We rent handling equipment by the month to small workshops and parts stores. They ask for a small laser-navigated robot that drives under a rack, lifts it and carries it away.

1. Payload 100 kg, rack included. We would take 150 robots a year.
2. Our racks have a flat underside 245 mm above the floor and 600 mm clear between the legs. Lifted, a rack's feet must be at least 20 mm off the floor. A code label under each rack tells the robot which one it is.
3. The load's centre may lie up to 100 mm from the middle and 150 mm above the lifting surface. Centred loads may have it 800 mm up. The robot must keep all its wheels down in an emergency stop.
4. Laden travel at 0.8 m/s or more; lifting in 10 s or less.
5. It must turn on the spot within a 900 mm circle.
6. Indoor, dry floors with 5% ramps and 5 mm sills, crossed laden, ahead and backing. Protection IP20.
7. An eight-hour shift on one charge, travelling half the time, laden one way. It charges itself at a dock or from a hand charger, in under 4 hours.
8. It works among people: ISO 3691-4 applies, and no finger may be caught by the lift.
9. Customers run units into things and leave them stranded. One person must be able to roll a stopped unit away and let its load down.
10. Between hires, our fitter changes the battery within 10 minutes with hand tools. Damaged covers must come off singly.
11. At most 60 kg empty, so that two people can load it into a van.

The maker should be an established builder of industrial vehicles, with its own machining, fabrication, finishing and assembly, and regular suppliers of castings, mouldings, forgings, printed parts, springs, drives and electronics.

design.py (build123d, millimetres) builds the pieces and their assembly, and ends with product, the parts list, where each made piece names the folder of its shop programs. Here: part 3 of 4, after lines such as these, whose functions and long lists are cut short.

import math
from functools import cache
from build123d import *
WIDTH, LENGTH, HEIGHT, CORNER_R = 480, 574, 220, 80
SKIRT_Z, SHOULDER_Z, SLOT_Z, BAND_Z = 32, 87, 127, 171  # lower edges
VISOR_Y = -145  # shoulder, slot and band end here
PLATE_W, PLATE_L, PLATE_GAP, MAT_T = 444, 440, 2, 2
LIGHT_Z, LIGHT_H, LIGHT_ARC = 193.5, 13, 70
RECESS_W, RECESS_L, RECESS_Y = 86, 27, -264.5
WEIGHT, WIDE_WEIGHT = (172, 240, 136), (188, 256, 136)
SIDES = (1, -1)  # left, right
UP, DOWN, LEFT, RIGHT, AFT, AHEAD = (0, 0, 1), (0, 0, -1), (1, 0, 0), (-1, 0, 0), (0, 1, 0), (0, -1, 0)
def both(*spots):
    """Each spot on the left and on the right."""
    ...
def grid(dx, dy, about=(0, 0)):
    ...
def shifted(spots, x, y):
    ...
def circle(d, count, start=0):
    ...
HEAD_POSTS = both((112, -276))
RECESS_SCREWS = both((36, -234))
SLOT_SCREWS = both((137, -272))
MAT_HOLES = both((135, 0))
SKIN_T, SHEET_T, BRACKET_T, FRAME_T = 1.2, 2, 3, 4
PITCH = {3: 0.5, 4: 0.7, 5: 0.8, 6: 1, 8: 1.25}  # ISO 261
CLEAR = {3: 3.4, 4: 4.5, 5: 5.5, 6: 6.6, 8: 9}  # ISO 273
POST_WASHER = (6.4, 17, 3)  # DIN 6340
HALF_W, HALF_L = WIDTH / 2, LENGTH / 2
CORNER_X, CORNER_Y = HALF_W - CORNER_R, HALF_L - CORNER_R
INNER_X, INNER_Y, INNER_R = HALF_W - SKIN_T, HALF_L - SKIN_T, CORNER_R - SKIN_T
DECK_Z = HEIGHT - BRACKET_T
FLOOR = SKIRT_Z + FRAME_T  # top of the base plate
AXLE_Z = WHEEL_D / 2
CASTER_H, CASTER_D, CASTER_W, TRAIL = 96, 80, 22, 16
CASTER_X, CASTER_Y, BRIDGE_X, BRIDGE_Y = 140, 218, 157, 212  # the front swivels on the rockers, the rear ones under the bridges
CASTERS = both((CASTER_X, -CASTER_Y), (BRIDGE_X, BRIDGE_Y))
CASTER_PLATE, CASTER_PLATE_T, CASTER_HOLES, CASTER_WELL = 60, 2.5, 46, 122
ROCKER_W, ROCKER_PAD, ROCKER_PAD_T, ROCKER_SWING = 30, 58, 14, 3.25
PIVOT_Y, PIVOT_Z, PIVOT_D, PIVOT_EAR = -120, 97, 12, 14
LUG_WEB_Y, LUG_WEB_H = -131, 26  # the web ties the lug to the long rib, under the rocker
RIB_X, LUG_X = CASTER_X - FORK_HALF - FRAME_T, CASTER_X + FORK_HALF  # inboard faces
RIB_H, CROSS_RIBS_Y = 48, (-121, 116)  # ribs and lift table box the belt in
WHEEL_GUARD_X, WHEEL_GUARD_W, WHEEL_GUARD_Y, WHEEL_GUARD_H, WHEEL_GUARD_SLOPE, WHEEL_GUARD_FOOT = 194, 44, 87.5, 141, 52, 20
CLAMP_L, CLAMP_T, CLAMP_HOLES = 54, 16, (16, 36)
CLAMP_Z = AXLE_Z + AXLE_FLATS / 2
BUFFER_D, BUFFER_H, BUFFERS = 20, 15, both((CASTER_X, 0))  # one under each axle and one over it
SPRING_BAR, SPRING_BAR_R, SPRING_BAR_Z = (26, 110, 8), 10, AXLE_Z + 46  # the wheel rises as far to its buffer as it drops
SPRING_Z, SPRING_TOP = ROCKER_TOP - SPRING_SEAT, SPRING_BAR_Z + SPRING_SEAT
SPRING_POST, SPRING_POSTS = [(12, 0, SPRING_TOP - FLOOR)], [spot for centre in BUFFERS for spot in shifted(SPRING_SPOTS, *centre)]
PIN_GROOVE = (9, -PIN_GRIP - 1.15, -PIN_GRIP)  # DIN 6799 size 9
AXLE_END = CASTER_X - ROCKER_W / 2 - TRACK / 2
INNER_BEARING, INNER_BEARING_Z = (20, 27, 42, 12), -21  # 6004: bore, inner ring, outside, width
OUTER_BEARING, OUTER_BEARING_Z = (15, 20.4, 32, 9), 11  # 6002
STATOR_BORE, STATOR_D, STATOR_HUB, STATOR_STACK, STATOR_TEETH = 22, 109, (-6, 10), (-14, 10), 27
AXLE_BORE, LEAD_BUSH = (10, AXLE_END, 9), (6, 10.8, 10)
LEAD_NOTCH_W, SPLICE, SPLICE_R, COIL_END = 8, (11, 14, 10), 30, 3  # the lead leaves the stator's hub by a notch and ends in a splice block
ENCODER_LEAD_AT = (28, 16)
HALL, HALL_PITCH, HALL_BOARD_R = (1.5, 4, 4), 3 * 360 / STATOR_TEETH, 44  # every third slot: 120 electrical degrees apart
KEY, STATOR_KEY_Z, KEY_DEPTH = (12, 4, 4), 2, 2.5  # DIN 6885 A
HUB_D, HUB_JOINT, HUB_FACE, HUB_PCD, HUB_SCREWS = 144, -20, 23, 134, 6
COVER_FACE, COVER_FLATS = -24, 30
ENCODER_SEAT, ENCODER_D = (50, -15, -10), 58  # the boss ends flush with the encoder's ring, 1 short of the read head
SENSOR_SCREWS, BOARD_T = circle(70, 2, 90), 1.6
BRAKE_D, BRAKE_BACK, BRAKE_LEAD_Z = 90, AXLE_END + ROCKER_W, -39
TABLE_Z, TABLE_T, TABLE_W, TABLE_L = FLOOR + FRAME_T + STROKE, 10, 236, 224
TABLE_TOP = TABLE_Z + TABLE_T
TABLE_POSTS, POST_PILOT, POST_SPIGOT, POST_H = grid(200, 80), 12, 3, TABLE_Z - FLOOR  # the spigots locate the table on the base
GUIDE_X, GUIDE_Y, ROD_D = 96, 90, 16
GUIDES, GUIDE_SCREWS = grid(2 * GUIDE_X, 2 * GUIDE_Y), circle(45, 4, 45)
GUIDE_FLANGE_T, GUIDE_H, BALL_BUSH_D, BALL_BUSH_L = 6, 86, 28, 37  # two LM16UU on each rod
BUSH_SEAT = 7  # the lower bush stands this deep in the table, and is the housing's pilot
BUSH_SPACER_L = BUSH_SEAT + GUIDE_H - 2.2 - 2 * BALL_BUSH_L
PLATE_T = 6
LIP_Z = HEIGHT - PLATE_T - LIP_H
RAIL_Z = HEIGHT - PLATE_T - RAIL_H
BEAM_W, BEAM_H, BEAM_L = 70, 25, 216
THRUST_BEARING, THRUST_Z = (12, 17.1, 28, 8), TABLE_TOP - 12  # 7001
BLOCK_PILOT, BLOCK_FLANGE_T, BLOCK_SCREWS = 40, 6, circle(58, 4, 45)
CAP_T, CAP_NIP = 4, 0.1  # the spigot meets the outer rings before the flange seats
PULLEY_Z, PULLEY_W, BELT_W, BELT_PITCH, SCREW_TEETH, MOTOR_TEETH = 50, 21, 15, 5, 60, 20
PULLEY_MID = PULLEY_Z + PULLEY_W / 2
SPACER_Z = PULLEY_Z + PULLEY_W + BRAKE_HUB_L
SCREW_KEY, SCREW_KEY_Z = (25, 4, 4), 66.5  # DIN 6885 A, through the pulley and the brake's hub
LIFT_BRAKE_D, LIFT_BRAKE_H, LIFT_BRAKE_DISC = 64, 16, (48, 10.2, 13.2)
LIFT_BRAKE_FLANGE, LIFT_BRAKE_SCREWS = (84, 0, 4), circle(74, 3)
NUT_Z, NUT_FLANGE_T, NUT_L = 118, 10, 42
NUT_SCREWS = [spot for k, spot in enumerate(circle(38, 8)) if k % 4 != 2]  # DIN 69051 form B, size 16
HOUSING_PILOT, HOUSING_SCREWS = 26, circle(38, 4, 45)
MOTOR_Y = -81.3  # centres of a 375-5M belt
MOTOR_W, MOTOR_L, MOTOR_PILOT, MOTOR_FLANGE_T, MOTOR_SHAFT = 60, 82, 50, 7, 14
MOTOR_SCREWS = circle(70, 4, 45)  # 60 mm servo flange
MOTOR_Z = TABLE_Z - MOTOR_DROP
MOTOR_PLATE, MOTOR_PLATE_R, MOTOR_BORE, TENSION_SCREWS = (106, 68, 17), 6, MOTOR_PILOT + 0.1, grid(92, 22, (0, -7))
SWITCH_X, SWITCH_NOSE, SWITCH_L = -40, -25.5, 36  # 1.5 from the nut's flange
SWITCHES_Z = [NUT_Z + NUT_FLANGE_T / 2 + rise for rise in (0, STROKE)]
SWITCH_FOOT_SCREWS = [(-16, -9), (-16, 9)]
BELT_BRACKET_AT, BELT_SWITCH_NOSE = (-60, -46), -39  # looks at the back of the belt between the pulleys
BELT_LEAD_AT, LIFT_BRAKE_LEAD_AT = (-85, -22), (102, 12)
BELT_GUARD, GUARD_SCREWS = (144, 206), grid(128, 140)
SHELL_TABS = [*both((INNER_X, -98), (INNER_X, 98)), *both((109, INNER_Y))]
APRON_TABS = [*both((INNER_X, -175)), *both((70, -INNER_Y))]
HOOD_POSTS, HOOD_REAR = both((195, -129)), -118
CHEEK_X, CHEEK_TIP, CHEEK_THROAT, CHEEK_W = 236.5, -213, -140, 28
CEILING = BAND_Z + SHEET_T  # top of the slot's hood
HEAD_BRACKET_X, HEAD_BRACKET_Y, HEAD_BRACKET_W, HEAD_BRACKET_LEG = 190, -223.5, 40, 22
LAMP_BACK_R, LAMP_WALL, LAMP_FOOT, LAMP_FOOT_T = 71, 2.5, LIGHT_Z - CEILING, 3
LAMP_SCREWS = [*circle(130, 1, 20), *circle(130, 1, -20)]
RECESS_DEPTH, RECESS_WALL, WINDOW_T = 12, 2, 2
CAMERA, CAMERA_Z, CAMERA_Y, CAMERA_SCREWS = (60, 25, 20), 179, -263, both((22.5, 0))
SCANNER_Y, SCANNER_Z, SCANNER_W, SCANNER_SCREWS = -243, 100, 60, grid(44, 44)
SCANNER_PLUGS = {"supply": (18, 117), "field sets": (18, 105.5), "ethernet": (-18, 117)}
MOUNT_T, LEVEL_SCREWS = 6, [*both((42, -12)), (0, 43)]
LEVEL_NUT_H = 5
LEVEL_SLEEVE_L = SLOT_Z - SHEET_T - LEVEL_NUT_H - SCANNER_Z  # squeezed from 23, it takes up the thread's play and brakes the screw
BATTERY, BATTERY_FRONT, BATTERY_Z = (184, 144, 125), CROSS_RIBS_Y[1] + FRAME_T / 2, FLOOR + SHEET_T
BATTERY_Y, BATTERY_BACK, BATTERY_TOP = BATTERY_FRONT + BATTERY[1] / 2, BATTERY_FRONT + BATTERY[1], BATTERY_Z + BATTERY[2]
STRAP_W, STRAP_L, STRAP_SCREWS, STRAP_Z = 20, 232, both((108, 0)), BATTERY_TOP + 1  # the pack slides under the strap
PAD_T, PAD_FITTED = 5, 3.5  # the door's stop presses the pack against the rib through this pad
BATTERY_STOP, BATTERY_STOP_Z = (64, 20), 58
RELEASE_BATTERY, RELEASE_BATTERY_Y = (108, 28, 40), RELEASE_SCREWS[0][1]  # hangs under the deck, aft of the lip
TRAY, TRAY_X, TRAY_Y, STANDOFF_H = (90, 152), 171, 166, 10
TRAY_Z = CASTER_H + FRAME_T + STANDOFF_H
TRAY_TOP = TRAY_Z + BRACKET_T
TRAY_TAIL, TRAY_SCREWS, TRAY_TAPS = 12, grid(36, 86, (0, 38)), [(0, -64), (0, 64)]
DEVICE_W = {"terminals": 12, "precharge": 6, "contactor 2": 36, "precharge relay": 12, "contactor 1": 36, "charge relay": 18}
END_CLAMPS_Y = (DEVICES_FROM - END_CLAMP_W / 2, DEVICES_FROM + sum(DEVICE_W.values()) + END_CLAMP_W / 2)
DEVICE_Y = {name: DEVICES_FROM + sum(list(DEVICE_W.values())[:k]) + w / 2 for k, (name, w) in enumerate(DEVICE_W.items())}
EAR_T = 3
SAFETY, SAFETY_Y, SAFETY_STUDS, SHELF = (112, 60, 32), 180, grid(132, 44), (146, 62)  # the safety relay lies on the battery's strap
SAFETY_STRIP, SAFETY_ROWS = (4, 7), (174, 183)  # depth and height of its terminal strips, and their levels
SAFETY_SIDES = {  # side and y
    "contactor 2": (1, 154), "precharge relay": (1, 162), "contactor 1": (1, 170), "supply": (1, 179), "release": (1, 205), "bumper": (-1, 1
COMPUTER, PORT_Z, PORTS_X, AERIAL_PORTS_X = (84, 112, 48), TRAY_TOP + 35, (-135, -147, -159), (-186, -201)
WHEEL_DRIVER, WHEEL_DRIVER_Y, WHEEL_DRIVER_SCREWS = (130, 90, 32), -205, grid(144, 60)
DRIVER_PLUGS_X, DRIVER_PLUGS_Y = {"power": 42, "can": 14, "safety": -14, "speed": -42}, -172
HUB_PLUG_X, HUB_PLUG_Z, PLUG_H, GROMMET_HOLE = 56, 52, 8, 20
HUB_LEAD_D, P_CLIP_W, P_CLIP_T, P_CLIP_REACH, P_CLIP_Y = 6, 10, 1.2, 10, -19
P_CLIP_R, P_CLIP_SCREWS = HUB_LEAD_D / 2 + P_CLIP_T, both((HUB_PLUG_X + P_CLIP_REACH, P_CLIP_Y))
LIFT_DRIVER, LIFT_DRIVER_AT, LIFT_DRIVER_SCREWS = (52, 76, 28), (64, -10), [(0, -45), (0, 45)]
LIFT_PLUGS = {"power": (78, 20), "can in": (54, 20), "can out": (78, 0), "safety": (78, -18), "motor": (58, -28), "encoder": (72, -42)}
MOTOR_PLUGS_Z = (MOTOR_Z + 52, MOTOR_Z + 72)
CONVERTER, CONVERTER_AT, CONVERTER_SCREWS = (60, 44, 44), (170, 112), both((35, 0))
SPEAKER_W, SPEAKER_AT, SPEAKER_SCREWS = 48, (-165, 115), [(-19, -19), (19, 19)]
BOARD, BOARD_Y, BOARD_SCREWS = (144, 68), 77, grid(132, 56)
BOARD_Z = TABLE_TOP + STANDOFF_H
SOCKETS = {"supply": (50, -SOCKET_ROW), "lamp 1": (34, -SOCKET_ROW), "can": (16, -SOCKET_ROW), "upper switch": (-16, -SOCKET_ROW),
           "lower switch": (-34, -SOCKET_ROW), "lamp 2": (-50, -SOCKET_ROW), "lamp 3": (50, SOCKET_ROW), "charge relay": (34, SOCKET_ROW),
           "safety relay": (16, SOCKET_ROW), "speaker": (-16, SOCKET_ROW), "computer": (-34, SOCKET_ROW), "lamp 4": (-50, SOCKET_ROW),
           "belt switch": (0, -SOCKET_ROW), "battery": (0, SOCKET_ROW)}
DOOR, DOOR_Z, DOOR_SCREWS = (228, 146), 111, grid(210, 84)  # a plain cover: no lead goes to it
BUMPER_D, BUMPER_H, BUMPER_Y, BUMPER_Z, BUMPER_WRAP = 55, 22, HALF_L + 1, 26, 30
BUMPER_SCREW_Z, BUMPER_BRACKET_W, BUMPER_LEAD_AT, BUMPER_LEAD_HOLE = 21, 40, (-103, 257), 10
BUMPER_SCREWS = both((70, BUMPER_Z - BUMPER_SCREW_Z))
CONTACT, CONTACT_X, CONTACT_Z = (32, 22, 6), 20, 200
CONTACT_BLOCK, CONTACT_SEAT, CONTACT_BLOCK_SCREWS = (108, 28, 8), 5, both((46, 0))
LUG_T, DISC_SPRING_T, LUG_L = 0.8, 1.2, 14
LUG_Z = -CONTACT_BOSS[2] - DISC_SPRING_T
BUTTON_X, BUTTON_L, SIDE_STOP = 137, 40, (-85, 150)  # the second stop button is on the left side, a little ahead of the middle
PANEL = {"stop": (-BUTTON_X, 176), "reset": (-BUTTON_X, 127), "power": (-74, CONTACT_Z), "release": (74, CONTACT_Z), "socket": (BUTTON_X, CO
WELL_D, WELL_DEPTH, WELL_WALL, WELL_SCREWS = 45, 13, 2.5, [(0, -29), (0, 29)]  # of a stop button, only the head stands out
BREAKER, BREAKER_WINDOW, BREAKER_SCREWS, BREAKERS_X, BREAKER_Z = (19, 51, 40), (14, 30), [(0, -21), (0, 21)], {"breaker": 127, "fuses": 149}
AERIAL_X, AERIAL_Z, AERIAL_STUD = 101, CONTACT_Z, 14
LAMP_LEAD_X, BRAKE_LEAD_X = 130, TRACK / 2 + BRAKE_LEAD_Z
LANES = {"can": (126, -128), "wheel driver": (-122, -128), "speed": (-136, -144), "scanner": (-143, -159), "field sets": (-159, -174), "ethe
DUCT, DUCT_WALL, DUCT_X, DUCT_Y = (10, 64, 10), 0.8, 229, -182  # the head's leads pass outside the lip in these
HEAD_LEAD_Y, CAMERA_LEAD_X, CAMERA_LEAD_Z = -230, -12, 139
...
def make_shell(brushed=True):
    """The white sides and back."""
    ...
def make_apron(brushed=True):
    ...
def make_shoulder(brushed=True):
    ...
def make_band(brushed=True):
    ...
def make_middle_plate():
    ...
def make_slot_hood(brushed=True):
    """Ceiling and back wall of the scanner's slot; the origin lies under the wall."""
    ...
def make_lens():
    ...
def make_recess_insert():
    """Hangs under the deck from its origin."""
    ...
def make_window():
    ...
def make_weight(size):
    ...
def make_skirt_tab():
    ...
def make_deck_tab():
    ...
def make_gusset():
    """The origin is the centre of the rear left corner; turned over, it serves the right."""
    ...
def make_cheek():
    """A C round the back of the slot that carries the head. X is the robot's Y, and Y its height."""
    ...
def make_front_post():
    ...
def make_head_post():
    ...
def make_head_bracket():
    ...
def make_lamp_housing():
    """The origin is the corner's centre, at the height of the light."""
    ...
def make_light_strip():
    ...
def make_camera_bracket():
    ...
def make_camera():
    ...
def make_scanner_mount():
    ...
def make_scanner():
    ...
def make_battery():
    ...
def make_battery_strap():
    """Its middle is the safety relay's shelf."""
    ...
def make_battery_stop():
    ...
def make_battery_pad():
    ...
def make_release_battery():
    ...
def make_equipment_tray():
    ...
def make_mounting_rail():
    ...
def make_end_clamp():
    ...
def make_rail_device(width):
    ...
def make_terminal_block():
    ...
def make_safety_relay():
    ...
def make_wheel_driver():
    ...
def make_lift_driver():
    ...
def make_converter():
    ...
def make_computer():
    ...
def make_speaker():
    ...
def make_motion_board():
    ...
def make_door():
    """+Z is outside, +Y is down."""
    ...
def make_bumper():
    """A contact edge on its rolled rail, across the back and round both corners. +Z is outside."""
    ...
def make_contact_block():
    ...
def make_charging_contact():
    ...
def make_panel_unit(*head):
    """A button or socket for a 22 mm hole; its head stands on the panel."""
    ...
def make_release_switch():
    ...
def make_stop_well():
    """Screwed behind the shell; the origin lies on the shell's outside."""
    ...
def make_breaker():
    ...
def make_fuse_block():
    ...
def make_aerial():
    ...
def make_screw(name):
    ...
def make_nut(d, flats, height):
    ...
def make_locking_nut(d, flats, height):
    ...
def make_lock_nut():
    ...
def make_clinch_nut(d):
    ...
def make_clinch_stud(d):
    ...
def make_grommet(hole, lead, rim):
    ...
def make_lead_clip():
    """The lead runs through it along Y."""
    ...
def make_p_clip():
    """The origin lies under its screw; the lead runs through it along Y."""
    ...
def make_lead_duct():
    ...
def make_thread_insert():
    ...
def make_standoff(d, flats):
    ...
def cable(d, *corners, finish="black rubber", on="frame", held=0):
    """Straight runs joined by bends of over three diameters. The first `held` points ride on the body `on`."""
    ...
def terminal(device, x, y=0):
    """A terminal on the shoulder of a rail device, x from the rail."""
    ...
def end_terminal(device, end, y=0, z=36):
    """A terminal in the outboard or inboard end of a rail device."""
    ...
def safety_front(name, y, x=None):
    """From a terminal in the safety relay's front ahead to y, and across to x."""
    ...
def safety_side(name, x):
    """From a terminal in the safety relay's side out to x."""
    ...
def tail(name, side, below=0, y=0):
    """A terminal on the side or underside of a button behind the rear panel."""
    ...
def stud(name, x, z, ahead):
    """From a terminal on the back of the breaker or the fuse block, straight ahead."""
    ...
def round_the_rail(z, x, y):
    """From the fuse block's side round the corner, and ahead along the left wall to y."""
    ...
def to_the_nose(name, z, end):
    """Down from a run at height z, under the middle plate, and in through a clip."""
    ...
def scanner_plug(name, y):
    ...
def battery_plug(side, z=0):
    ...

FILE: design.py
def socket(name):
    return (SOCKETS[name][0], BOARD_Y + SOCKETS[name][1], BOARD_Z + BOARD_T)


def lift_plug(name):
    return (*LIFT_PLUGS[name], TABLE_TOP + LIFT_DRIVER[2] + PLUG_H)


def driver_plug(name):
    return (DRIVER_PLUGS_X[name], DRIVER_PLUGS_Y, FLOOR + WHEEL_DRIVER[2] + PLUG_H)


def port(k):
    return (PORTS_X[k], TRAY_Y - COMPUTER[1] / 2 - PLUG_H, PORT_Z)


def rise(point, z):
    return point, (*point[:2], z)

def drop(z, point):
    return (*point[:2], z), point


def leave(point, x):
    return point, (x, *point[1:])


def enter(x, point):
    return (x, *point[1:]), point


def hub_leads(side, name):
    """Phases, Hall and encoder wires, threaded through the axle once the stator is on; their two branches; and the brake's pair."""
    def in_hub(*points):
        return [tuple((hub_place(side) * Pos(*point)).position) for point in points]

    brake_x, rocker, level = side * BRAKE_LEAD_X, f"{name} rocker", SPLICE[2] / 2
    branch, hall_z = (SPLICE_R + 3, SPLICE[1] / 2), STATOR_STACK[1] + COIL_END + BOARD_T / 2
    return [cable(HUB_LEAD_D, *in_hub((SPLICE_R, 0, level), (-1.5, 0, level), (0, 0, AXLE_END)), (side * 117, 0, AXLE_Z), (side * 88, 14, FLOOR + 22),
                  *[(side * HUB_PLUG_X, y, FLOOR + P_CLIP_R) for y in (8, -78)], (side * HUB_PLUG_X, -108, HUB_PLUG_Z),
                  (side * HUB_PLUG_X, WHEEL_DRIVER_Y + WHEEL_DRIVER[1] / 2 + PLUG_H, HUB_PLUG_Z), on=rocker, held=7),
            cable(2, *in_hub((*branch, level), *drop(level, (*ENCODER_LEAD_AT, STATOR_HUB[0]))), on=rocker, held=math.inf),
            cable(2, *in_hub((branch[0], -branch[1], level), (SPLICE_R, -13, level), (SPLICE_R, -20, hall_z), (*circle(2 * HALL_BOARD_R, 1, -35)[0], hall_z)),
                  on=rocker, held=math.inf),
            cable(3, *rise((brake_x, 0, AXLE_Z + BRAKE_D / 2), 164), (brake_x, 50, 162), (side * 126, 85, 170),
                  *reversed(safety_front(f"{name} brake", 133, side * 126)), on=rocker, held=3)]


def round_the_lip(side, high, back, low, x):
    """From the head through a duct, down behind the slot's wall and in along it, well under the lip."""
    duct, wall = side * DUCT_X, VISOR_Y + SHEET_T + 2.5
    return (duct, HEAD_LEAD_Y + 1, CEILING + high), (duct, wall + back, CEILING + high), (duct, wall, low), (x, wall, low)


def lamp_leads(side, front, rear):
    back = (LAMP_BACK_R + LAMP_WALL) * math.cos(math.radians(45))

    def inward(end, by):
        return (side * (CORNER_X + back - by), end * (CORNER_Y + back - by), LIGHT_Z)

    x, wall = side * LAMP_LEAD_X, side * (INNER_X - 2.5)
    return [cable(3, inward(-1, 0), inward(-1, 16), (side * 196, HEAD_LEAD_Y, CEILING + 4.6), *round_the_lip(side, 4.6, 4, WALL_LEAD_Z, x),
                  (x, -60, 178), (x, 50, 178), *drop(178, socket(front))),
            cable(3, inward(1, 0), *rise(inward(1, 11), 172), (side * 232, 230, 160), (wall, 212, WALL_LEAD_Z), (wall, 68, WALL_LEAD_Z),
                  (side * 66, 68, WALL_LEAD_Z), *drop(WALL_LEAD_Z, socket(rear)))]


def harness():
    red, orange, blue, yellow = "red rubber", "orange rubber", "blue rubber", "yellow rubber"
    lug, motor_x, switch_x = (HALF_L + LUG_Z - 2.8, CONTACT_Z - LUG_L), MOTOR_W / 2 + PLUG_H, SWITCH_NOSE - SWITCH_L
    aerial_y, aerial_port_y = HALF_L - AERIAL_STUD, TRAY_Y + COMPUTER[1] / 2 + PLUG_H
    converter_x, fuse_top, high = CONVERTER_AT[0] + CONVERTER[0] / 2, BREAKER_Z + BREAKER[1] / 2, SAFETY_ROWS[1]
    release_y, stop_y, bumper_y, supply_y = (SAFETY_SIDES[name][1] for name in ("release", "stop", "bumper", "supply"))

    def signal(name, y, end):
        return *safety_front(name, y, LANES[name][0]), *to_the_nose(name, high, end)

    def link(d, a, b, z):
        return cable(d, *rise(a, z), *drop(z, b), finish=red)

    return [
        # Supply; the pack's leads hang in loops, so that its plugs can be laid beside the doorway
        cable(4, *leave(battery_plug(1, 4), 111), (111, 271, 92), (111, 230, 92), *reversed(stud("breaker", -4, -14, 16)), finish=red),
        cable(4, *leave(battery_plug(1, -4), 101), (101, 271, 88), (101, 223, 88), (116, 223, 122), *reversed(stud("fuses", -5, -22, 23))),
        *[cable(3, *stud("breaker", 4, z, 11), *reversed(stud("fuses", 3, z, 11)), finish=red) for z in (-14, 4)],
        cable(4, *stud("breaker", -4, 4, 8), (114, 215, 143), *enter(114, end_terminal("contactor 1", -1, 9, 30)), finish=red),
        cable(4, *round_the_rail(135, 230, DEVICE_Y["terminals"]), end_terminal("terminals", 1, 0, 22)),
        link(4, terminal("contactor 1", 32, 9), terminal("contactor 2", 32, 9), 186),
        link(4, terminal("contactor 2", -29, -9), terminal("terminals", -11), 187),
        link(2, terminal("contactor 1", 37, -9), terminal("precharge relay", 37), 172),
        link(2, terminal("precharge relay", 27), terminal("precharge", 27), 172),
        link(2, terminal("precharge", -37), terminal("contactor 2", -37, -7), 172),
        cable(7, *rise(terminal("terminals", -22), 187), (149, -45, 187), (142, -102, 119), (142, -145, 119), (75, -145, 119), *drop(108, driver_plug("power")), finish=red),
        cable(7, *rise(terminal("terminals", -33), 187), (138, 70, 187), (138, LIFT_PLUGS["power"][1], 159), *drop(159, lift_plug("power")), finish=red),
        cable(4, *round_the_rail(126, 224, 120), *enter(224, (converter_x, 120, 50)), finish=red),
        cable(4, *safety_side("supply", 122), (122, supply_y, 105), (122, 145, 105), *drop(105, (146, 125, FLOOR + CONVERTER[2])), finish=red),
        cable(4, (150, CONVERTER_AT[1] - CONVERTER[1] / 2, 50), (150, 65, 50), (150, 65, 142), *drop(142, socket("supply")), finish=red),
        # Charging
        cable(4, *rise((CONTACT_X, *lug), 171), (112, lug[0], 171), (112, 240, 156), *enter(112, end_terminal("charge relay", -1, 4, 43)), finish=red),
        cable(4, (-CONTACT_X, *lug), (-CONTACT_X, 272, 171), (106, 272, 171), (106, 240, 156), *enter(106, end_terminal("charge relay", -1, -3, 43))),
        *[cable(4, (BUTTON_X + x, HALF_L - BUTTON_L, CONTACT_Z), (BUTTON_X + x, 231, CONTACT_Z), *reversed(stud("fuses", x, 20, 15)), finish=finish)
          for x, finish in ((4, red), (-4, "black rubber"))],
        cable(4, *round_the_rail(144, 227, DEVICE_Y["charge relay"]), end_terminal("charge relay", 1, 0, 31), finish=red),
        cable(4, *round_the_rail(152, 227, DEVICE_Y["charge relay"]), end_terminal("charge relay", 1, 0, 39)),
        cable(3, *leave(end_terminal("charge relay", -1, 0, 12), 108), (108, 113, 140), (62, 113, 140), *drop(140, socket("charge relay"))),
        cable(3, *leave(battery_plug(-1, -4), -100), (-100, 271, 104), (-100, 235, 104), (-102, 113, 142), (-24, 113, 142), *drop(142, socket("battery")), finish=blue),
        cable(3, *leave(battery_plug(-1, 4), -106), (-106, 264, 176), *drop(176, tail("power", 0, 1))),
        # Stop circuit
        cable(4, *safety_side("stop", -112), (-112, stop_y, 148), (-112, 237, 148), *enter(-112, tail("stop", 1)), finish=yellow),
        cable(3, *leave(tail("reset", -1), -160), *enter(-160, tail("stop", -1)), finish=yellow),
        cable(4, *safety_front("side stop", 133, 126), (126, 92, 198), (166, 60, 198), (166, -40, 198),
              *enter(166, (HALF_W - WELL_DEPTH - BUTTON_L, *SIDE_STOP)), finish=yellow),
        cable(3, *safety_side("bumper", -122), (-122, bumper_y, 112), (*BUMPER_LEAD_AT, 88), (*BUMPER_LEAD_AT, BUMPER_SCREW_Z),
              (BUMPER_LEAD_AT[0], BUMPER_Y - 3, BUMPER_SCREW_Z), finish=yellow),
        cable(4, *signal("scanner", 127, SCANNER_PLUGS["supply"][0]), *scanner_plug("supply", -188), finish=yellow),
        cable(3, *signal("field sets", 133, -76), (-56, -186, 106), *scanner_plug("field sets", -186), finish=yellow),
        cable(4, *signal("speed", 121, DRIVER_PLUGS_X["speed"]), *drop(102, driver_plug("speed")), finish=yellow),
        cable(3, *signal("wheel driver", 115, DRIVER_PLUGS_X["safety"]), *drop(102, driver_plug("safety")), finish=yellow),
        cable(3, *safety_front("lift driver", 127, 120), *rise((120, LIFT_PLUGS["safety"][1], high), 148), *drop(148, lift_plug("safety")), finish=yellow),
        *[cable(3, *safety_side(name, 76), *drop(high, terminal(name, -32, y)), finish=yellow) for name, y in (("contactor 1", -9), ("precharge relay", 0), ("contactor 2", 9))],
        cable(3, *safety_front("lower switch", 120), (-72, 48, 162), (-80, 26, 138), *enter(-80, (switch_x, 0, SWITCHES_Z[0])), finish=yellow),
        cable(3, *safety_front("upper switch", 120), (-62, 48, 164), (-64, 30, 152), (-84, 0, 148), *enter(-84, (switch_x, 0, SWITCHES_Z[1])), finish=yellow),
        *[cable(3, *safety_front(name, 124), *drop(170, socket(to))) for name, to in (("lower repeat", "lower switch"), ("upper repeat", "upper switch"), ("status", "safety relay"))],
        # Brake release
        cable(3, *rise((BREAKERS_X["fuses"], 266, fuse_top), 179.2), (RELEASE_BATTERY[0] / 2, 266, 179.2), finish=red),  # two cores
        cable(3, (RELEASE_BATTERY[0] / 2, 258, 179.2), *drop(179.2, tail("release", 0, 1, 8)), finish=red),
        cable(4, *safety_side("release", 99), (99, release_y, 148), (99, 232, 148), (99, 232, 175), *drop(175, tail("release", 0, 1)), finish=red),
        # Drives
        *hub_leads(1, "left"),
        *hub_leads(-1, "right"),
        cable(6, *leave((motor_x, MOTOR_Y, MOTOR_PLUGS_Z[0]), LIFT_PLUGS["motor"][0]), (LIFT_PLUGS["motor"][0], -60, 157), *drop(157, lift_plug("motor")), finish=orange),
        cable(4, *leave((motor_x, MOTOR_Y, MOTOR_PLUGS_Z[1]), LIFT_PLUGS["encoder"][0]), *drop(152, lift_plug("encoder"))),
        cable(3, *safety_front("lift brake", 127, 120), (120, 72, 170), (120, 45, 148), (*LIFT_BRAKE_LEAD_AT, 148), (*LIFT_BRAKE_LEAD_AT, TABLE_Z - 10),
              (*circle(LIFT_BRAKE_D, 1, 22)[0], TABLE_Z - 7)),
        cable(3, *rise(socket("can"), 152), *drop(152, lift_plug("can in")), finish=blue),
        cable(3, *rise(lift_plug("can out"), 150), (LANES["can"][0], 0, 150), *to_the_nose("can", 150, DRIVER_PLUGS_X["can"]), *drop(102, driver_plug("can")), finish=blue),
        cable(3, (BELT_SWITCH_NOSE - SWITCH_L, BELT_BRACKET_AT[1], PULLEY_MID), (BELT_LEAD_AT[0], BELT_BRACKET_AT[1], PULLEY_MID),
              *rise((*BELT_LEAD_AT, PULLEY_MID), 134), (-62, 22, 134), *drop(134, socket("belt switch"))),
        # Sensors and signals
        cable(4, port(0), (PORTS_X[0], 62, PORT_Z), (-58, 62, PORT_Z), *drop(PORT_Z, socket("computer")), finish=blue),
        cable(5, port(2), (PORTS_X[2], 80, PORT_Z), (LANES["ethernet"][0], 40, PORT_Z), *to_the_nose("ethernet", PORT_Z, -70),
              *scanner_plug("ethernet", LANES["ethernet"][1]), finish=blue),
        cable(3, (CAMERA_LEAD_X, CAMERA_Y + CAMERA[1] / 2, 186), (CAMERA_LEAD_X, HEAD_LEAD_Y, 186), (-40, HEAD_LEAD_Y, ON_CEILING), (-148, HEAD_LEAD_Y, ON_CEILING),
              (-166, HEAD_LEAD_Y + 3, CEILING + 7.7), *round_the_lip(-1, 7.7, 10, CAMERA_LEAD_Z, -152), (-152, -70, PORT_Z), (PORTS_X[1], 40, PORT_Z), port(1)),
        cable(2.5, (-AERIAL_X, aerial_y, AERIAL_Z), (-AERIAL_X, 243, AERIAL_Z), (AERIAL_PORTS_X[0], 243, AERIAL_Z), (AERIAL_PORTS_X[0], 243, PORT_Z), (AERIAL_PORTS_X[0], aerial_port_y, PORT_Z)),
        cable(2.5, (AERIAL_X, aerial_y, AERIAL_Z), (AERIAL_X, 239, AERIAL_Z), (AERIAL_PORTS_X[1], 239, AERIAL_Z), (AERIAL_PORTS_X[1], 239, PORT_Z), (AERIAL_PORTS_X[1], aerial_port_y, PORT_Z)),
        cable(3, (SPEAKER_AT[0], SPEAKER_AT[1] - 14, 52), (SPEAKER_AT[0], 65, 52), (-129, 65, 52), (-129, 62, 141), (-48, 62, 141), *drop(141, socket("speaker"))),
        *lamp_leads(1, "lamp 1", "lamp 3"),
        *lamp_leads(-1, "lamp 2", "lamp 4"),
    ]


# ================================================================ Words of the product's description
def copies(name, first, last=None):
    """copies("Pin", 3) are Pin-1 to Pin-3; copies("Pin", 3, 4) are Pin-3 and Pin-4."""
    return [f"{name}-{k}" for k in (range(first, last + 1) if last else range(1, first + 1))]


def share(name, k, count):
    """The k-th lot of so many copies."""
    return copies(name, (k - 1) * count + 1, k * count)


def put(names, way=None, travel=250, **more):
    step = {"put": [names] if isinstance(names, str) else names, **more}
    return {**step, "from": way, "travel": travel} if way else step


def group(name, *steps):
    return {"group": name, "steps": list(steps)}


def made(material, finish, *names, **more):
    return {name: {"folder": name.lower().replace(" ", "_"), "material": material, "finish": finish, **more} for name in names}


def bought(name, finish, grams, material=None, **more):
    return {"bought": name, "finish": finish, "grams": grams, **({"material": material} if material else {}), **more}


def threads(d, z0, z1, spots=((0, 0),), male=False, pitch=None):
    return [{"male": male, "d": d, "pitch": pitch or PITCH[d], "from": [x, y, z0], "to": [x, y, z1]} for x, y in spots]


def caster(k):
    return [f"Caster plate-{k}", f"Caster fork-{k}", f"Caster wheel-{k}"]


def side_steps(k, side):
    """One rocker and its hub drive, built on the bench and put into the frame."""
    out, inward = (side, 0, 0), (-side, 0, 0)
    return [
        group(f"rocker {k}", put(f"Rocker-{k}"), put(f"Pivot bush-{2 * k - 1}", LEFT, 30), put(f"Pivot bush-{2 * k}", RIGHT, 30),
              put(caster(k), DOWN, 40), put(share("Front caster screw", k, 4), DOWN, 80)),
        put(f"@rocker {k}", UP), put(f"Pivot pin-{k}", out, 100), put(f"Pin clip-{k}", UP, 40),
        group(f"rotor {k}", put(f"Hub shell-{k}"), put([f"Outboard inner ring-{k}", f"Outboard outer ring-{k}"], inward, 60),
              put(f"Tyre-{k}", out, 60), put(f"Magnet ring-{k}", inward, 60)),
        group(f"cover {k}", put(f"Hub cover-{k}"), put([f"Inboard inner ring-{k}", f"Inboard outer ring-{k}"], out, 30), put(f"Encoder ring-{k}", out, 30)),
        # The cover goes on first: three guide pins through its screw holes keep the magnets off the teeth as the rotor is let down.
        group(f"hub {k}", put(f"Axle-{k}"), put(f"Key-{k}", DOWN, 20), put(f"Stator-{k}", out, 60), put(f"Hall board-{k}", out, 30),
              put(f"Hub sensor-{k}", inward, 90), put(share("Sensor screw", k, 2), inward, 90), put(f"Lead bush-{k}", inward, 20),
              put(f"@cover {k}", inward, 90), put(f"@rotor {k}", out, 70), put(share("Hub screw", k, HUB_SCREWS), inward, 80),
              put([f"Brake-{k}", f"Brake disc-{k}"], inward, 70)),
        put(f"@hub {k}", UP), put(f"Axle clamp-{k}", UP), put(share("Clamp screw", k, 4), UP), put(f"Wheel guard-{k}", UP),
        put(share("Bar post", k, 2), UP), put(share("Bar screw", k, 2), DOWN, 60), put(share("Wheel spring", k, 2), UP),
        group(f"bar {k}", put(f"Top bar-{k}"), put(f"Buffer-{k + 2}", DOWN, 20), put(f"Top buffer screw-{k}", UP, 30)),
        put(f"@bar {k}", UP), put(share("Bar screw", k + 2, 2), UP),  # the bar is held down while its screws start
    ]


def lamp_steps(k, side, end):
    out, mouth = (side, end, 0), UP if end < 0 else DOWN
    return [group(f"lamp {k}", put(f"Lamp housing-{k}"), put(f"Light strip-{k}", out, 30)),
            put(f"@lamp {k}", mouth), put(share("Lamp nut", k, 2), mouth), put(f"Lens-{k}", out, 30)]


if __name__ == "__main__":
    screw = make_screw
    hubs = [hub_place(side) for side in SIDES]
    pins = [at(side * (LUG_X + FRAME_T), PIVOT_Y, PIVOT_Z, (side, 0, 0), 180) for side in SIDES]
    lamps = corner_lights(-CORNER_Y, LIGHT_Z) + [place * Rot(180, 0, 0) for place in corner_lights(CORNER_Y, LIGHT_Z)]
    trays = both((TRAY_X, TRAY_Y))
    tray_screws = [spot for tray in trays for spot in shifted(TRAY_SCREWS, *tray)]
    panel = {name: at(x, HALF_L, z, AFT) for name, (x, z) in PANEL.items()}
    wells, breakers = [panel.pop("stop"), at(HALF_W, *SIDE_STOP, LEFT, 90)], [at(x, HALF_L, BREAKER_Z, AFT) for x in BREAKERS_X.values()]
    door, contacts, lift_brake_seat = at(0, HALF_L, DOOR_Z, AFT), at(0, HALF_L, CONTACT_Z, AFT, 180), at(z=TABLE_Z, way=DOWN)
    caster_seat, bar_top, mat_top = CASTER_H - CASTER_PLATE_T, SPRING_BAR_Z + SPRING_BAR[2], HEIGHT + MAT_T
    rear_caster_screws = [spot for centre in CASTERS[2:] for spot in grid(CASTER_HOLES, CASTER_HOLES, centre)]
    clinched = [  # each M4 clinch nut: the sheet that it is pressed into, and its place
        *[("Shell-1", door * at(x, y, -SKIN_T, DOWN)) for x, y in DOOR_SCREWS],
        *[("Shell-1", contacts * at(x, y, -SKIN_T, DOWN)) for x, y in CONTACT_BLOCK_SCREWS],
        *[("Battery tray-1", at(x, BATTERY_Y + y, STRAP_Z - SHEET_T, DOWN)) for x, y in STRAP_SCREWS],
        *[(f"Skirt tab-{k}", at(x, y, FLOOR + BRACKET_T)) for k, (x, y) in enumerate(SKIRT_SCREWS, 1)],
        *[(f"Equipment tray-{k}", at(x, y, TRAY_Z, DOWN)) for k, tray in enumerate(trays, 1) for x, y in shifted(TRAY_TAPS, *tray)],
        *[(f"Lift rail-{k}", at(x, y, HEIGHT - PLATE_T - BRACKET_T, DOWN)) for k, (x, y) in enumerate(MAT_HOLES, 1)],
    ]
    clips = [
        *[("Slot hood-1", at(x, y, CEILING, turn=90)) for x, y in CEILING_CLIPS],
        *[("Slot hood-1", at(x, VISOR_Y + SHEET_T, z, AFT, 90)) for x, z in HOOD_CLIPS],
        *[("Middle plate-1", at(x, y, SLOT_Z - SHEET_T, DOWN, 90)) for x, y in PLATE_CLIPS],
        *[("Shell-1", at(side * INNER_X, y, WALL_LEAD_Z, (-side, 0, 0))) for y in WALL_CLIPS_Y for side in SIDES],
    ]

    def nuts_in(*sheets):
        return [f"Clinch nut-{k}" for k, (sheet, _) in enumerate(clinched, 1) if sheet in sheets]

    def clips_on(name):
        return [f"Lead clip-{k}" for k, (sheet, _) in enumerate(clips, 1) if sheet == name]

    long_rib, cross_rib, pivot_lug, caster_bridge = make_long_rib(), make_cross_rib(), make_pivot_lug(), make_caster_bridge()
    rocker, axle_clamp, pivot_pin, pivot_bush = make_rocker(), make_axle_clamp(), make_pivot_pin(), make_pivot_bush()
    pin_clip, buffer, key, post_washer = make_pin_clip(), make_buffer(), make_key(KEY), make_ring(*POST_WASHER)
    lug_web, nose_bracket, bumper_bracket, stop_well = make_lug_web(), make_nose_bracket(), make_bumper_bracket(), make_stop_well()
    wheel_spring, bar_post, top_bar, grommet = make_wheel_spring(), make_bar_post(), make_top_bar(), make_grommet(GROMMET_HOLE, 6, 1.5)
    wheel_guard, hall_board, rod_pad, lead_duct = make_wheel_guard(), make_hall_board(), make_rod_pad(), make_lead_duct()
    caster_plate, caster_fork, caster_wheel = make_caster_plate(), make_caster_fork(), make_caster_wheel()
    axle, stator, magnet_ring, hub_sensor = make_axle(), make_stator(), make_magnet_ring(), make_hub_sensor()
    hub_shell, hub_cover, tyre, brake, brake_disc = make_hub_shell(), make_hub_cover(), make_tyre(), make_brake(), make_brake_disc()
    encoder_ring, lead_bush = make_ring(ENCODER_SEAT[0] + 0.06, ENCODER_D, ENCODER_SEAT[2] - ENCODER_SEAT[1]), make_ring(*LEAD_BUSH)
    inboard, outboard, thrust = make_bearing(*INNER_BEARING), make_bearing(*OUTER_BEARING), make_bearing(*THRUST_BEARING)
    table_post, guide_housing, guide_rod, stop_washer = make_table_post(), make_guide_housing(), make_guide_rod(), make_stop_washer()
    ball_bush, bush_spacer, plate_lip, cheek = make_ring(ROD_D, BALL_BUSH_D - 0.01, BALL_BUSH_L), make_bush_spacer(), make_plate_lip(), make_cheek()
    lead_clip, caster_nut, lamp_stud, lamp_nut = make_lead_clip(), make_clinch_nut(6), make_clinch_stud(3), make_locking_nut(3, 5.5, 4)
    lift_rail, lift_switch, thin_nut, washer = make_lift_rail(), make_lift_switch(), make_nut(8, 13, 4), make_ring(5.3, 10, 1)
    skirt_tab, deck_tab, gusset, head_bracket = make_skirt_tab(), make_deck_tab(), make_gusset(), make_head_bracket()
    front_post, head_post, level_sleeve, insert = make_front_post(), make_head_post(), make_ring(CLEAR[4], 10, LEVEL_SLEEVE_L), make_thread_insert()
    lamp_housing, light_strip, lens = make_lamp_housing(), make_light_strip(), make_lens()
    equipment_tray, tray_standoff, board_standoff = make_equipment_tray(), make_standoff(4, 7), make_standoff(3, 5.5)
    contactor, charging_contact = make_rail_device(DEVICE_W["contactor 1"]), make_charging_contact()
    stop_button, push_button = make_panel_unit((30, 0, 8), (20, 8, 14), (40, 14, 22), (34, 22, 25)), make_panel_unit((26, 0, 2), (18, 2, 4))
    panel_nut, clinch_nut, weight = make_nut(22, 25, 4), make_clinch_nut(4), make_weight(WEIGHT)

    assembly = Compound(children=[
        at(z=SKIRT_Z) * make_base_plate(),  # Base plate-1
        *[Plane.YZ.offset(x - FRAME_T / 2).location * Pos(0, FLOOR) * long_rib for x, in both((RIB_X + FRAME_T / 2,))],  # Long rib
        *[at(0, y + FRAME_T / 2, FLOOR, AHEAD) * cross_rib for y in CROSS_RIBS_Y],  # Cross rib
        *[Plane.YZ.offset(x - FRAME_T / 2).location * Pos(PIVOT_Y, FLOOR) * pivot_lug for x, in both((LUG_X + FRAME_T / 2,))],  # Pivot lug
        *[at(side * CASTER_X, LUG_WEB_Y + FRAME_T / 2, FLOOR, AHEAD) * lug_web for side in SIDES],  # Lug web
        *[at(side * BRIDGE_X, BRIDGE_Y, FLOOR) * caster_bridge for side in SIDES],  # Caster bridge
        *[at(x, y, FLOOR) * nose_bracket for x, y in SLOT_SCREWS],  # Nose bracket
        *[at(x, y, SLOT_Z - SHEET_T - BRACKET_T, DOWN) * caster_nut for x, y in SLOT_SCREWS],  # Nose nut
        *[at(x, BUMPER_Y, SKIRT_Z) * bumper_bracket for x, _ in BUMPER_SCREWS],  # Bumper bracket
        at(0, BATTERY_Y, FLOOR) * make_battery_tray(),  # Battery tray-1
        *[at(x, y, z, way) * buffer for z, way in ((FLOOR, UP), (SPRING_BAR_Z, DOWN)) for x, y in BUFFERS],  # Buffer
        *[at(x, y, SKIRT_Z, DOWN) * screw("Buffer screw") for x, y in BUFFERS],  # Buffer screw
        *[at(x, y, bar_top) * screw("Top buffer screw") for x, y in BUFFERS],  # Top buffer screw
        *[at(x, y, FLOOR) * bar_post for x, y in SPRING_POSTS],  # Bar post
        *[at(x, y, SPRING_Z) * wheel_spring for x, y in SPRING_POSTS],  # Wheel spring
        *[at(x, y, SPRING_BAR_Z) * top_bar for x, y in BUFFERS],  # Top bar
        *[at(x, y, z, way) * screw("Bar screw") for z, way in ((SKIRT_Z, DOWN), (bar_top, UP)) for x, y in SPRING_POSTS],  # Bar screw
        *[at(side * HUB_PLUG_X, CROSS_RIBS_Y[0] + FRAME_T / 2, HUB_PLUG_Z, AHEAD) * grommet for side in SIDES],  # Grommet
        at(*BUMPER_LEAD_AT, SKIRT_Z) * make_grommet(BUMPER_LEAD_HOLE, 3, 1),  # Small grommet-1
        *[at(x, y, FLOOR, turn=90 - 90 * side) * make_p_clip() for side, (x, y) in zip(SIDES, P_CLIP_SCREWS)],  # Hub lead clip
        *[at(side * CASTER_X) * rocker for side in SIDES],  # Rocker
        *[at(side * CASTER_X + end * ROCKER_W / 2, PIVOT_Y, PIVOT_Z, (end, 0, 0)) * pivot_bush for side in SIDES for end in SIDES],  # Pivot bush
        *[place * pivot_pin for place in pins],  # Pivot pin
        *[place * at(z=PIN_GROOVE[1] + 0.025) * pin_clip for place in pins],  # Pin clip
        *[at(side * CASTER_X, 0, CLAMP_Z) * axle_clamp for side in SIDES],  # Axle clamp
        *[at(x, y, CLAMP_Z + CLAMP_T) * screw("Clamp screw") for side in SIDES for x, y in grid(*CLAMP_HOLES, (side * CASTER_X, 0))],  # Clamp screw
        *[at(x, y) * caster_plate for x, y in CASTERS],  # Caster plate
        *[at(x, y) * caster_fork for x, y in CASTERS],  # Caster fork
        *[at(x, y + TRAIL, CASTER_D / 2, LEFT) * caster_wheel for x, y in CASTERS],  # Caster wheel
        *[at(x, y, caster_seat, DOWN) * screw("Front caster screw") for spot in CASTERS[:2] for x, y in grid(CASTER_HOLES, CASTER_HOLES, spot)],  # Front caster screw
        *[at(x, y, caster_seat, DOWN) * screw("Rear caster screw") for x, y in rear_caster_screws],  # Rear caster screw
        *[at(x, y, CASTER_H + FRAME_T) * caster_nut for x, y in rear_caster_screws],  # Caster nut

        *[hub * axle for hub in hubs],  # Axle
        *[hub * at(z=AXLE_END) * lead_bush for hub in hubs],  # Lead bush
        *[hub * at(KEY_DEPTH - STATOR_BORE / 2, 0, STATOR_KEY_Z, RIGHT) * key for hub in hubs],  # Key
        *[hub * stator for hub in hubs],  # Stator
        *[hub * hall_board for hub in hubs],  # Hall board
        *[hub * at(z=STATOR_HUB[0]) * hub_sensor for hub in hubs],  # Hub sensor
        *[hub * at(x, y, STATOR_HUB[0] - BOARD_T, DOWN) * screw("Sensor screw") for hub in hubs for x, y in SENSOR_SCREWS],  # Sensor screw
        *[hub * at(z=INNER_BEARING_Z) * inboard[0] for hub in hubs],  # Inboard inner ring

        *[hub * at(z=INNER_BEARING_Z) * inboard[1] for hub in hubs],  # Inboard outer ring
        *[hub * at(z=OUTER_BEARING_Z) * outboard[0] for hub in hubs],  # Outboard inner ring
        *[hub * at(z=OUTER_BEARING_Z) * outboard[1] for hub in hubs],  # Outboard outer ring
        *[hub * hub_shell for hub in hubs],  # Hub shell
        *[hub * magnet_ring for hub in hubs],  # Magnet ring
        *[hub * tyre for hub in hubs],  # Tyre
        *[hub * hub_cover for hub in hubs],  # Hub cover
        *[hub * at(z=ENCODER_SEAT[1]) * encoder_ring for hub in hubs],  # Encoder ring
        *[hub * at(x, y, COVER_FACE, DOWN) * screw("Hub screw") for hub in hubs for x, y in circle(HUB_PCD, HUB_SCREWS)],  # Hub screw
        *[hub * brake for hub in hubs],  # Brake
        *[hub * brake_disc for hub in hubs],  # Brake disc
        *[at(side * WHEEL_GUARD_X, 0, FLOOR) * wheel_guard for side in SIDES],  # Wheel guard

        *[at(x, y, FLOOR) * table_post for x, y in TABLE_POSTS],  # Table post
        *[at(x, y, FLOOR) * front_post for x, y in HOOD_POSTS],  # Front post
        *[at(x, y, z) * post_washer for z in (SKIRT_Z - POST_WASHER[2], TABLE_TOP) for x, y in TABLE_POSTS],  # Post washer
        *[at(x, y, SKIRT_Z - POST_WASHER[2], DOWN) * screw("Post screw") for x, y in TABLE_POSTS],  # Post screw
        *[at(x, y, SKIRT_Z, DOWN) * screw("Post screw") for x, y in HOOD_POSTS],  # Post screw
        at(z=TABLE_Z) * make_lift_table(),  # Lift table-1
        *[at(x, y, TABLE_TOP + POST_WASHER[2]) * screw("Table screw") for x, y in TABLE_POSTS],  # Table screw
        at(z=TABLE_TOP) * make_bearing_block(),  # Bearing block-1
        *[at(z=THRUST_Z + k * THRUST_BEARING[3]) * thrust[0] for k in (0, 1)],  # Thrust inner ring
        *[at(z=THRUST_Z + k * THRUST_BEARING[3]) * thrust[1] for k in (0, 1)],  # Thrust outer ring
        at(z=TABLE_TOP + BLOCK_FLANGE_T) * make_bearing_cap(),  # Bearing cap-1
        *[at(x, y, TABLE_TOP + BLOCK_FLANGE_T + CAP_T) * screw("Block screw") for x, y in BLOCK_SCREWS],  # Block screw
        at() * make_ball_screw(),  # Ball screw-1
        at(z=NUT_Z) * make_ball_nut(),  # Ball nut-1
        at(z=SPACER_Z) * make_pulley_spacer(),  # Pulley spacer-1
        at(KEY_DEPTH - 6, 0, SCREW_KEY_Z, RIGHT) * make_key(SCREW_KEY),  # Long key-1
        at(z=PULLEY_Z) * make_pulley(SCREW_TEETH, 12, SCREW_KEY[1]),  # Screw pulley-1
        at(z=PULLEY_Z, way=DOWN) * make_lock_nut(),  # Lock nut-1
        at(0, MOTOR_Y, TABLE_Z - MOTOR_PLATE[2]) * make_motor_plate(),  # Motor plate-1
        at(0, MOTOR_Y, MOTOR_Z) * make_lift_motor(),  # Lift motor-1
        at(0, MOTOR_Y, MOTOR_Z) * make_lift_motor_shaft(),  # Lift motor shaft-1
        *[at(x, MOTOR_Y + y, MOTOR_Z + MOTOR_FLANGE_T) * screw("Motor screw") for x, y in MOTOR_SCREWS],  # Motor screw
        at(0, MOTOR_Y, PULLEY_Z) * make_pulley(MOTOR_TEETH, MOTOR_SHAFT, 5),  # Motor pulley-1
        at(0, MOTOR_Y, PULLEY_Z, DOWN) * make_ring(5.5, 18, 2),  # Pulley washer-1
        at(0, MOTOR_Y, PULLEY_Z - 2, DOWN) * screw("Pulley screw"),  # Pulley screw-1
        at(z=PULLEY_MID) * make_belt(),  # Belt-1
        *[at(x, MOTOR_Y + y, TABLE_TOP) * washer for x, y in TENSION_SCREWS],  # Tension washer
        *[at(x, MOTOR_Y + y, TABLE_TOP + 1) * screw("Tension screw") for x, y in TENSION_SCREWS],  # Tension screw
        *[at(x, y, TABLE_TOP) * guide_housing for x, y in GUIDES],  # Guide housing
        *[at(x, y, TABLE_TOP - BUSH_SEAT + z) * ball_bush for x, y in GUIDES for z in (BALL_BUSH_L + BUSH_SPACER_L, 0)],  # Ball bush
        *[at(x, y, TABLE_TOP - BUSH_SEAT + BALL_BUSH_L) * bush_spacer for x, y in GUIDES],  # Bush spacer
        *[at(x, y, TABLE_TOP + GUIDE_FLANGE_T) * screw("Guide screw") for x, y in TABLE_GUIDE_SCREWS],  # Guide screw
        *[at(x, y, FLOOR + FRAME_T) * guide_rod for x, y in GUIDES],  # Guide rod
        *[at(x, y, z) * stop_washer for z in (FLOOR, RAIL_Z + BRACKET_T) for x, y in GUIDES],  # Stop washer
        *[at(x, y, FLOOR, DOWN) * screw("Stop screw") for x, y in GUIDES],  # Stop screw
        at(z=NUT_Z + NUT_FLANGE_T) * make_nut_housing(),  # Nut housing-1
        *[at(x, y, NUT_Z, DOWN) * screw("Nut screw") for x, y in NUT_SCREWS],  # Nut screw
        at(z=RAIL_Z - BEAM_H) * make_lift_beam(),  # Lift beam-1
        *[at(side * GUIDE_X, 0, RAIL_Z, turn=90 - 90 * side) * lift_rail for side in SIDES],  # Lift rail
        *[at(x, y, RAIL_Z, DOWN) * rod_pad for x, y in GUIDES],  # Rod pad
        *[at(x, y, RAIL_Z) * screw("Housing screw") for x, y in HOUSING_SCREWS],  # Housing screw
        *[at(x, y, RAIL_Z + BRACKET_T + FRAME_T) * screw("Rod screw") for x, y in GUIDES],  # Rod screw
        at(z=HEIGHT - PLATE_T) * make_load_plate(),  # Load plate-1
        *[at(z=LIP_Z, turn=turn) * plate_lip for turn in (0, 180)],  # Plate lip
        *[at(x, y, HEIGHT) * screw("Plate screw") for x, y in MAT_HOLES],  # Plate screw
        at(z=HEIGHT) * make_mat(),  # Mat-1
        at(SWITCH_X, 0, TABLE_TOP) * make_switch_bracket(),  # Switch bracket-1
        *[at(SWITCH_NOSE, 0, z, LEFT) * lift_switch for z in SWITCHES_Z],  # Lift switch
        *[at(x, 0, z, way) * thin_nut for x, way in ((SWITCH_X, LEFT), (SWITCH_X - SHEET_T, RIGHT)) for z in SWITCHES_Z],  # Thin nut
        at(*BELT_BRACKET_AT, FLOOR) * make_belt_bracket(),  # Belt bracket-1
        at(BELT_SWITCH_NOSE, BELT_BRACKET_AT[1], PULLEY_MID, LEFT) * lift_switch,  # Belt switch-1
        *[at(*BELT_BRACKET_AT) * at(x, 0, PULLEY_MID, way) * thin_nut for x, way in ((0, LEFT), (-SHEET_T, RIGHT))],  # Thin nut
        at(z=SKIRT_Z - SHEET_T) * make_belt_guard(),  # Belt guard-1
        lift_brake_seat * make_lift_brake(),  # Lift brake-1
        lift_brake_seat * make_lift_brake_disc(),  # Lift brake disc-1
        *[lift_brake_seat * at(x, y, LIFT_BRAKE_FLANGE[2]) * screw("Brake screw") for x, y in LIFT_BRAKE_SCREWS],  # Brake screw
        *[at(x, y, SKIRT_Z - SHEET_T, DOWN) * screw("Guard screw") for x, y in GUARD_SCREWS],  # Guard screw
        *[at(x, y, FLOOR + SHEET_T) * screw("Guard screw") for x, y in shifted(SWITCH_FOOT_SCREWS, *BELT_BRACKET_AT) + WHEEL_GUARD_FEET],  # Guard screw
        *[at(x, y, FLOOR + 2 * P_CLIP_T) * screw("Clip screw") for x, y in P_CLIP_SCREWS],  # Clip screw

        at(z=SKIRT_Z) * make_shell(),  # Shell-1
        at(z=SKIRT_Z) * make_apron(),  # Apron-1
        *[tab_place(x, y) * skirt_tab for x, y in SHELL_TABS + APRON_TABS],  # Skirt tab
        *[at(x, y, SKIRT_Z, DOWN) * screw("Skirt screw") for x, y in SKIRT_SCREWS],  # Skirt screw
        *[at(side * INNER_X, 0, DECK_Z - BRACKET_T, turn=90 - 90 * side) * deck_tab for side in SIDES],  # Deck tab
        at(CORNER_X, CORNER_Y, DECK_Z - BRACKET_T) * gusset,  # Gusset-1
        at(-CORNER_X, CORNER_Y, DECK_Z, DOWN, 180) * gusset,  # Gusset-2
        at(z=SHOULDER_Z) * make_shoulder(),  # Shoulder-1
        at(z=SLOT_Z - SHEET_T) * make_middle_plate(),  # Middle plate-1
        at(0, SCANNER_Y, SCANNER_Z) * make_scanner(),  # Scanner-1
        at(0, SCANNER_Y, SCANNER_Z - MOUNT_T) * make_scanner_mount(),  # Scanner mount-1
        *[at(x, SCANNER_Y + y, SCANNER_Z - MOUNT_T, DOWN) * screw("Scanner screw") for x, y in SCANNER_SCREWS],  # Scanner screw
        *[at(x, SCANNER_Y + y, SCANNER_Z) * level_sleeve for x, y in LEVEL_SCREWS],  # Level sleeve
        *[at(x, SCANNER_Y + y, SLOT_Z - SHEET_T, DOWN) * make_locking_nut(4, 7, LEVEL_NUT_H) for x, y in LEVEL_SCREWS],  # Level nut
        *[at(x, SCANNER_Y + y, SLOT_Z) * screw("Level screw") for x, y in LEVEL_SCREWS],  # Level screw
        at(0, HOOD_WALL_Y, SLOT_Z) * make_slot_hood(),  # Slot hood-1
        *[at(x, y, SLOT_Z) * screw("Slot screw") for x, y in SLOT_SCREWS],  # Slot screw
        *[at(x, y, SLOT_Z + SHEET_T) * screw("Slot screw") for x, y in HOOD_POSTS],  # Slot screw
        at(z=BAND_Z) * make_band(),  # Band-1
        *[Plane.YZ.offset(side * CHEEK_X - BRACKET_T / 2).location * cheek for side in SIDES],  # Cheek
        *[at(side * DUCT_X, DUCT_Y, CEILING) * lead_duct for side in SIDES],  # Lead duct
        *[at(side * HEAD_BRACKET_X, HEAD_BRACKET_Y, CEILING) * head_bracket for side in SIDES],  # Head bracket
        *[at(x, y, CEILING) * head_post for x, y in HEAD_POSTS],  # Head post
        *[at(x, y, BAND_Z) * make_clinch_stud(5) for x, y in HEAD_POSTS],  # Head stud
        *[at(x, y, HEIGHT) * screw("Head screw") for x, y in HEAD_POSTS],  # Head screw
        *[lamp * lamp_housing for lamp in lamps],  # Lamp housing
        *[lamp * light_strip for lamp in lamps],  # Light strip
        *[lamp * lens for lamp in lamps],  # Lens
        *[lamp * at(x, y, -LAMP_FOOT - t) * lamp_stud for lamp, t in zip(lamps, 2 * [SHEET_T] + 2 * [BRACKET_T]) for x, y in LAMP_SCREWS],  # Lamp stud
        *[lamp * at(x, y, LAMP_FOOT_T - LAMP_FOOT) * lamp_nut for lamp in lamps for x, y in LAMP_SCREWS],  # Lamp nut
        at(z=DECK_Z) * make_deck(),  # Deck-1
        *[at(x, y, HEIGHT) * screw("Deck screw") for x, y in DECK_SCREWS],  # Deck screw
        at(0, RECESS_Y, DECK_Z) * make_recess_insert(),  # Recess insert-1
        *[at(x, y, DECK_Z) * insert for x, y in RECESS_SCREWS],  # Thread insert
        *[well * at(x, y, -SKIN_T) * insert for well in wells for x, y in WELL_SCREWS],  # Thread insert
        at(0, RECESS_Y, DECK_Z - RECESS_DEPTH + RECESS_WALL) * make_window(),  # Window-1
        at(0, CAMERA_Y, CAMERA_Z - BRACKET_T) * make_camera_bracket(),  # Camera bracket-1
        at(0, CAMERA_Y, CAMERA_Z) * make_camera(),  # Camera-1
        *[at(x, CAMERA_Y + y, CAMERA_Z - BRACKET_T, DOWN) * screw("Camera screw") for x, y in CAMERA_SCREWS],  # Camera screw
        at(0, RELEASE_BATTERY_Y, DECK_Z - RELEASE_BATTERY[2]) * make_release_battery(),  # Release battery-1

        at(0, BATTERY_Y, BATTERY_Z) * make_battery(),  # Battery-1
        at(0, BATTERY_Y, STRAP_Z) * make_battery_strap(),  # Battery strap-1
        at(0, BATTERY_BACK + PAD_FITTED, BATTERY_STOP_Z, AHEAD) * make_battery_pad(),  # Battery pad-1
        *[at(x, BATTERY_Y + y, STRAP_Z + BRACKET_T) * screw("Strap screw") for x, y in STRAP_SCREWS],  # Strap screw
        at(0, BATTERY_BACK + PAD_FITTED, BATTERY_STOP_Z, AFT) * make_battery_stop(),  # Battery stop-1
        at(0, WHEEL_DRIVER_Y, FLOOR) * make_wheel_driver(),  # Wheel driver-1
        at(*CONVERTER_AT, FLOOR) * make_converter(),  # Converter-1
        at(*SPEAKER_AT, FLOOR) * make_speaker(),  # Speaker-1
        at(*LIFT_DRIVER_AT, TABLE_TOP) * make_lift_driver(),  # Lift driver-1
        *[at(x, y, FLOOR + EAR_T) * screw("Foot screw") for x, y in BASE_FEET],  # Foot screw
        *[at(x, y, TABLE_TOP + EAR_T) * screw("Foot screw") for x, y in shifted(LIFT_DRIVER_SCREWS, *LIFT_DRIVER_AT)],  # Foot screw
        *[at(SWITCH_X + x, y, TABLE_TOP + SHEET_T) * screw("Foot screw") for x, y in SWITCH_FOOT_SCREWS],  # Foot screw
        *[at(x, BOARD_Y + y, TABLE_TOP) * board_standoff for x, y in BOARD_SCREWS],  # Board standoff
        at(0, BOARD_Y, BOARD_Z) * make_motion_board(),  # Motion board-1
        *[at(x, BOARD_Y + y, BOARD_Z + BOARD_T) * screw("Board screw") for x, y in BOARD_SCREWS],  # Board screw
        *[at(x, y, TRAY_Z - STANDOFF_H) * tray_standoff for x, y in tray_screws],  # Tray standoff
        *[at(x, y, TRAY_Z) * equipment_tray for x, y in trays],  # Equipment tray
        *[at(x, y, TRAY_TOP) * screw("Tray screw") for x, y in tray_screws],  # Tray screw
        *[at(x, y, TRAY_TOP + EAR_T) * screw("Tray screw") for x, y in shifted(TRAY_TAPS, *trays[1])],  # Tray screw
        at(*trays[1], TRAY_TOP) * make_computer(),  # Computer-1
        at(*trays[0], TRAY_TOP) * make_mounting_rail(),  # Mounting rail-1
        *[at(x, y, TRAY_TOP + 1) * screw("Rail screw") for x, y in shifted(TRAY_TAPS, *trays[0])],  # Rail screw
        at(TRAY_X, DEVICE_Y["precharge"], TRAY_TOP) * make_rail_device(DEVICE_W["precharge"]),  # Precharge resistor-1
        *[at(TRAY_X, DEVICE_Y[f"contactor {k}"], TRAY_TOP) * contactor for k in (1, 2)],  # Contactor
        at(TRAY_X, DEVICE_Y["precharge relay"], TRAY_TOP) * make_rail_device(DEVICE_W["precharge relay"]),  # Precharge relay-1
        at(TRAY_X, DEVICE_Y["terminals"], TRAY_TOP) * make_terminal_block(),  # Terminal block-1
        *[at(TRAY_X, y, TRAY_TOP) * make_end_clamp() for y in END_CLAMPS_Y],  # End clamp
        at(TRAY_X, DEVICE_Y["charge relay"], TRAY_TOP) * make_rail_device(DEVICE_W["charge relay"]),  # Charge relay-1
        at(0, SAFETY_Y, STRAP_Z + BRACKET_T) * make_safety_relay(),  # Safety relay-1
        *[at(x, SAFETY_Y + y, STRAP_Z) * lamp_stud for x, y in SAFETY_STUDS],  # Shelf stud
        *[at(x, SAFETY_Y + y, STRAP_Z + BRACKET_T + EAR_T) * lamp_nut for x, y in SAFETY_STUDS],  # Shelf nut
        breakers[0] * make_breaker(),  # Breaker-1
        breakers[1] * make_fuse_block(),  # Fuse block-1
        *[well * stop_well for well in wells],  # Stop well
        *[place * at(x, y) * screw("Panel screw") for places, spots in ((wells, WELL_SCREWS), (breakers, BREAKER_SCREWS)) for place in places for x, y in spots],  # Panel screw
        *[well * at(z=-WELL_DEPTH) * stop_button for well in wells],  # Stop button
        *[well * at(z=-WELL_DEPTH - WELL_WALL, way=DOWN) * panel_nut for well in wells],  # Panel nut
        panel["power"] * push_button,  # Power button-1
        panel["reset"] * push_button,  # Reset button-1
        panel["release"] * make_release_switch(),  # Release switch-1
        panel["socket"] * make_panel_unit((28, 0, 3), (24, 3, 12)),  # Charging socket-1
        *[place * at(z=-SKIN_T, way=DOWN) * panel_nut for place in panel.values()],  # Panel nut
        *[at(side * AERIAL_X, HALF_L, AERIAL_Z, AFT) * make_aerial() for side in SIDES],  # Aerial
        *[at(side * AERIAL_X, INNER_Y, AERIAL_Z, AHEAD) * thin_nut for side in SIDES],  # Thin nut
        door * make_door(),  # Door-1
        at(0, BUMPER_Y, BUMPER_Z, AFT) * make_bumper(),  # Bumper-1
        *[at(x, BUMPER_Y - SHEET_T, BUMPER_SCREW_Z, AHEAD) * screw("Bumper screw") for x, _ in BUMPER_SCREWS],  # Bumper screw
        *[place * clinch_nut for _, place in clinched],  # Clinch nut
        *[place * lead_clip for _, place in clips],  # Lead clip
        *[door * at(x, y, SHEET_T) * screw("Door screw") for x, y in DOOR_SCREWS],  # Door screw
        contacts * make_contact_block(),  # Contact block-1
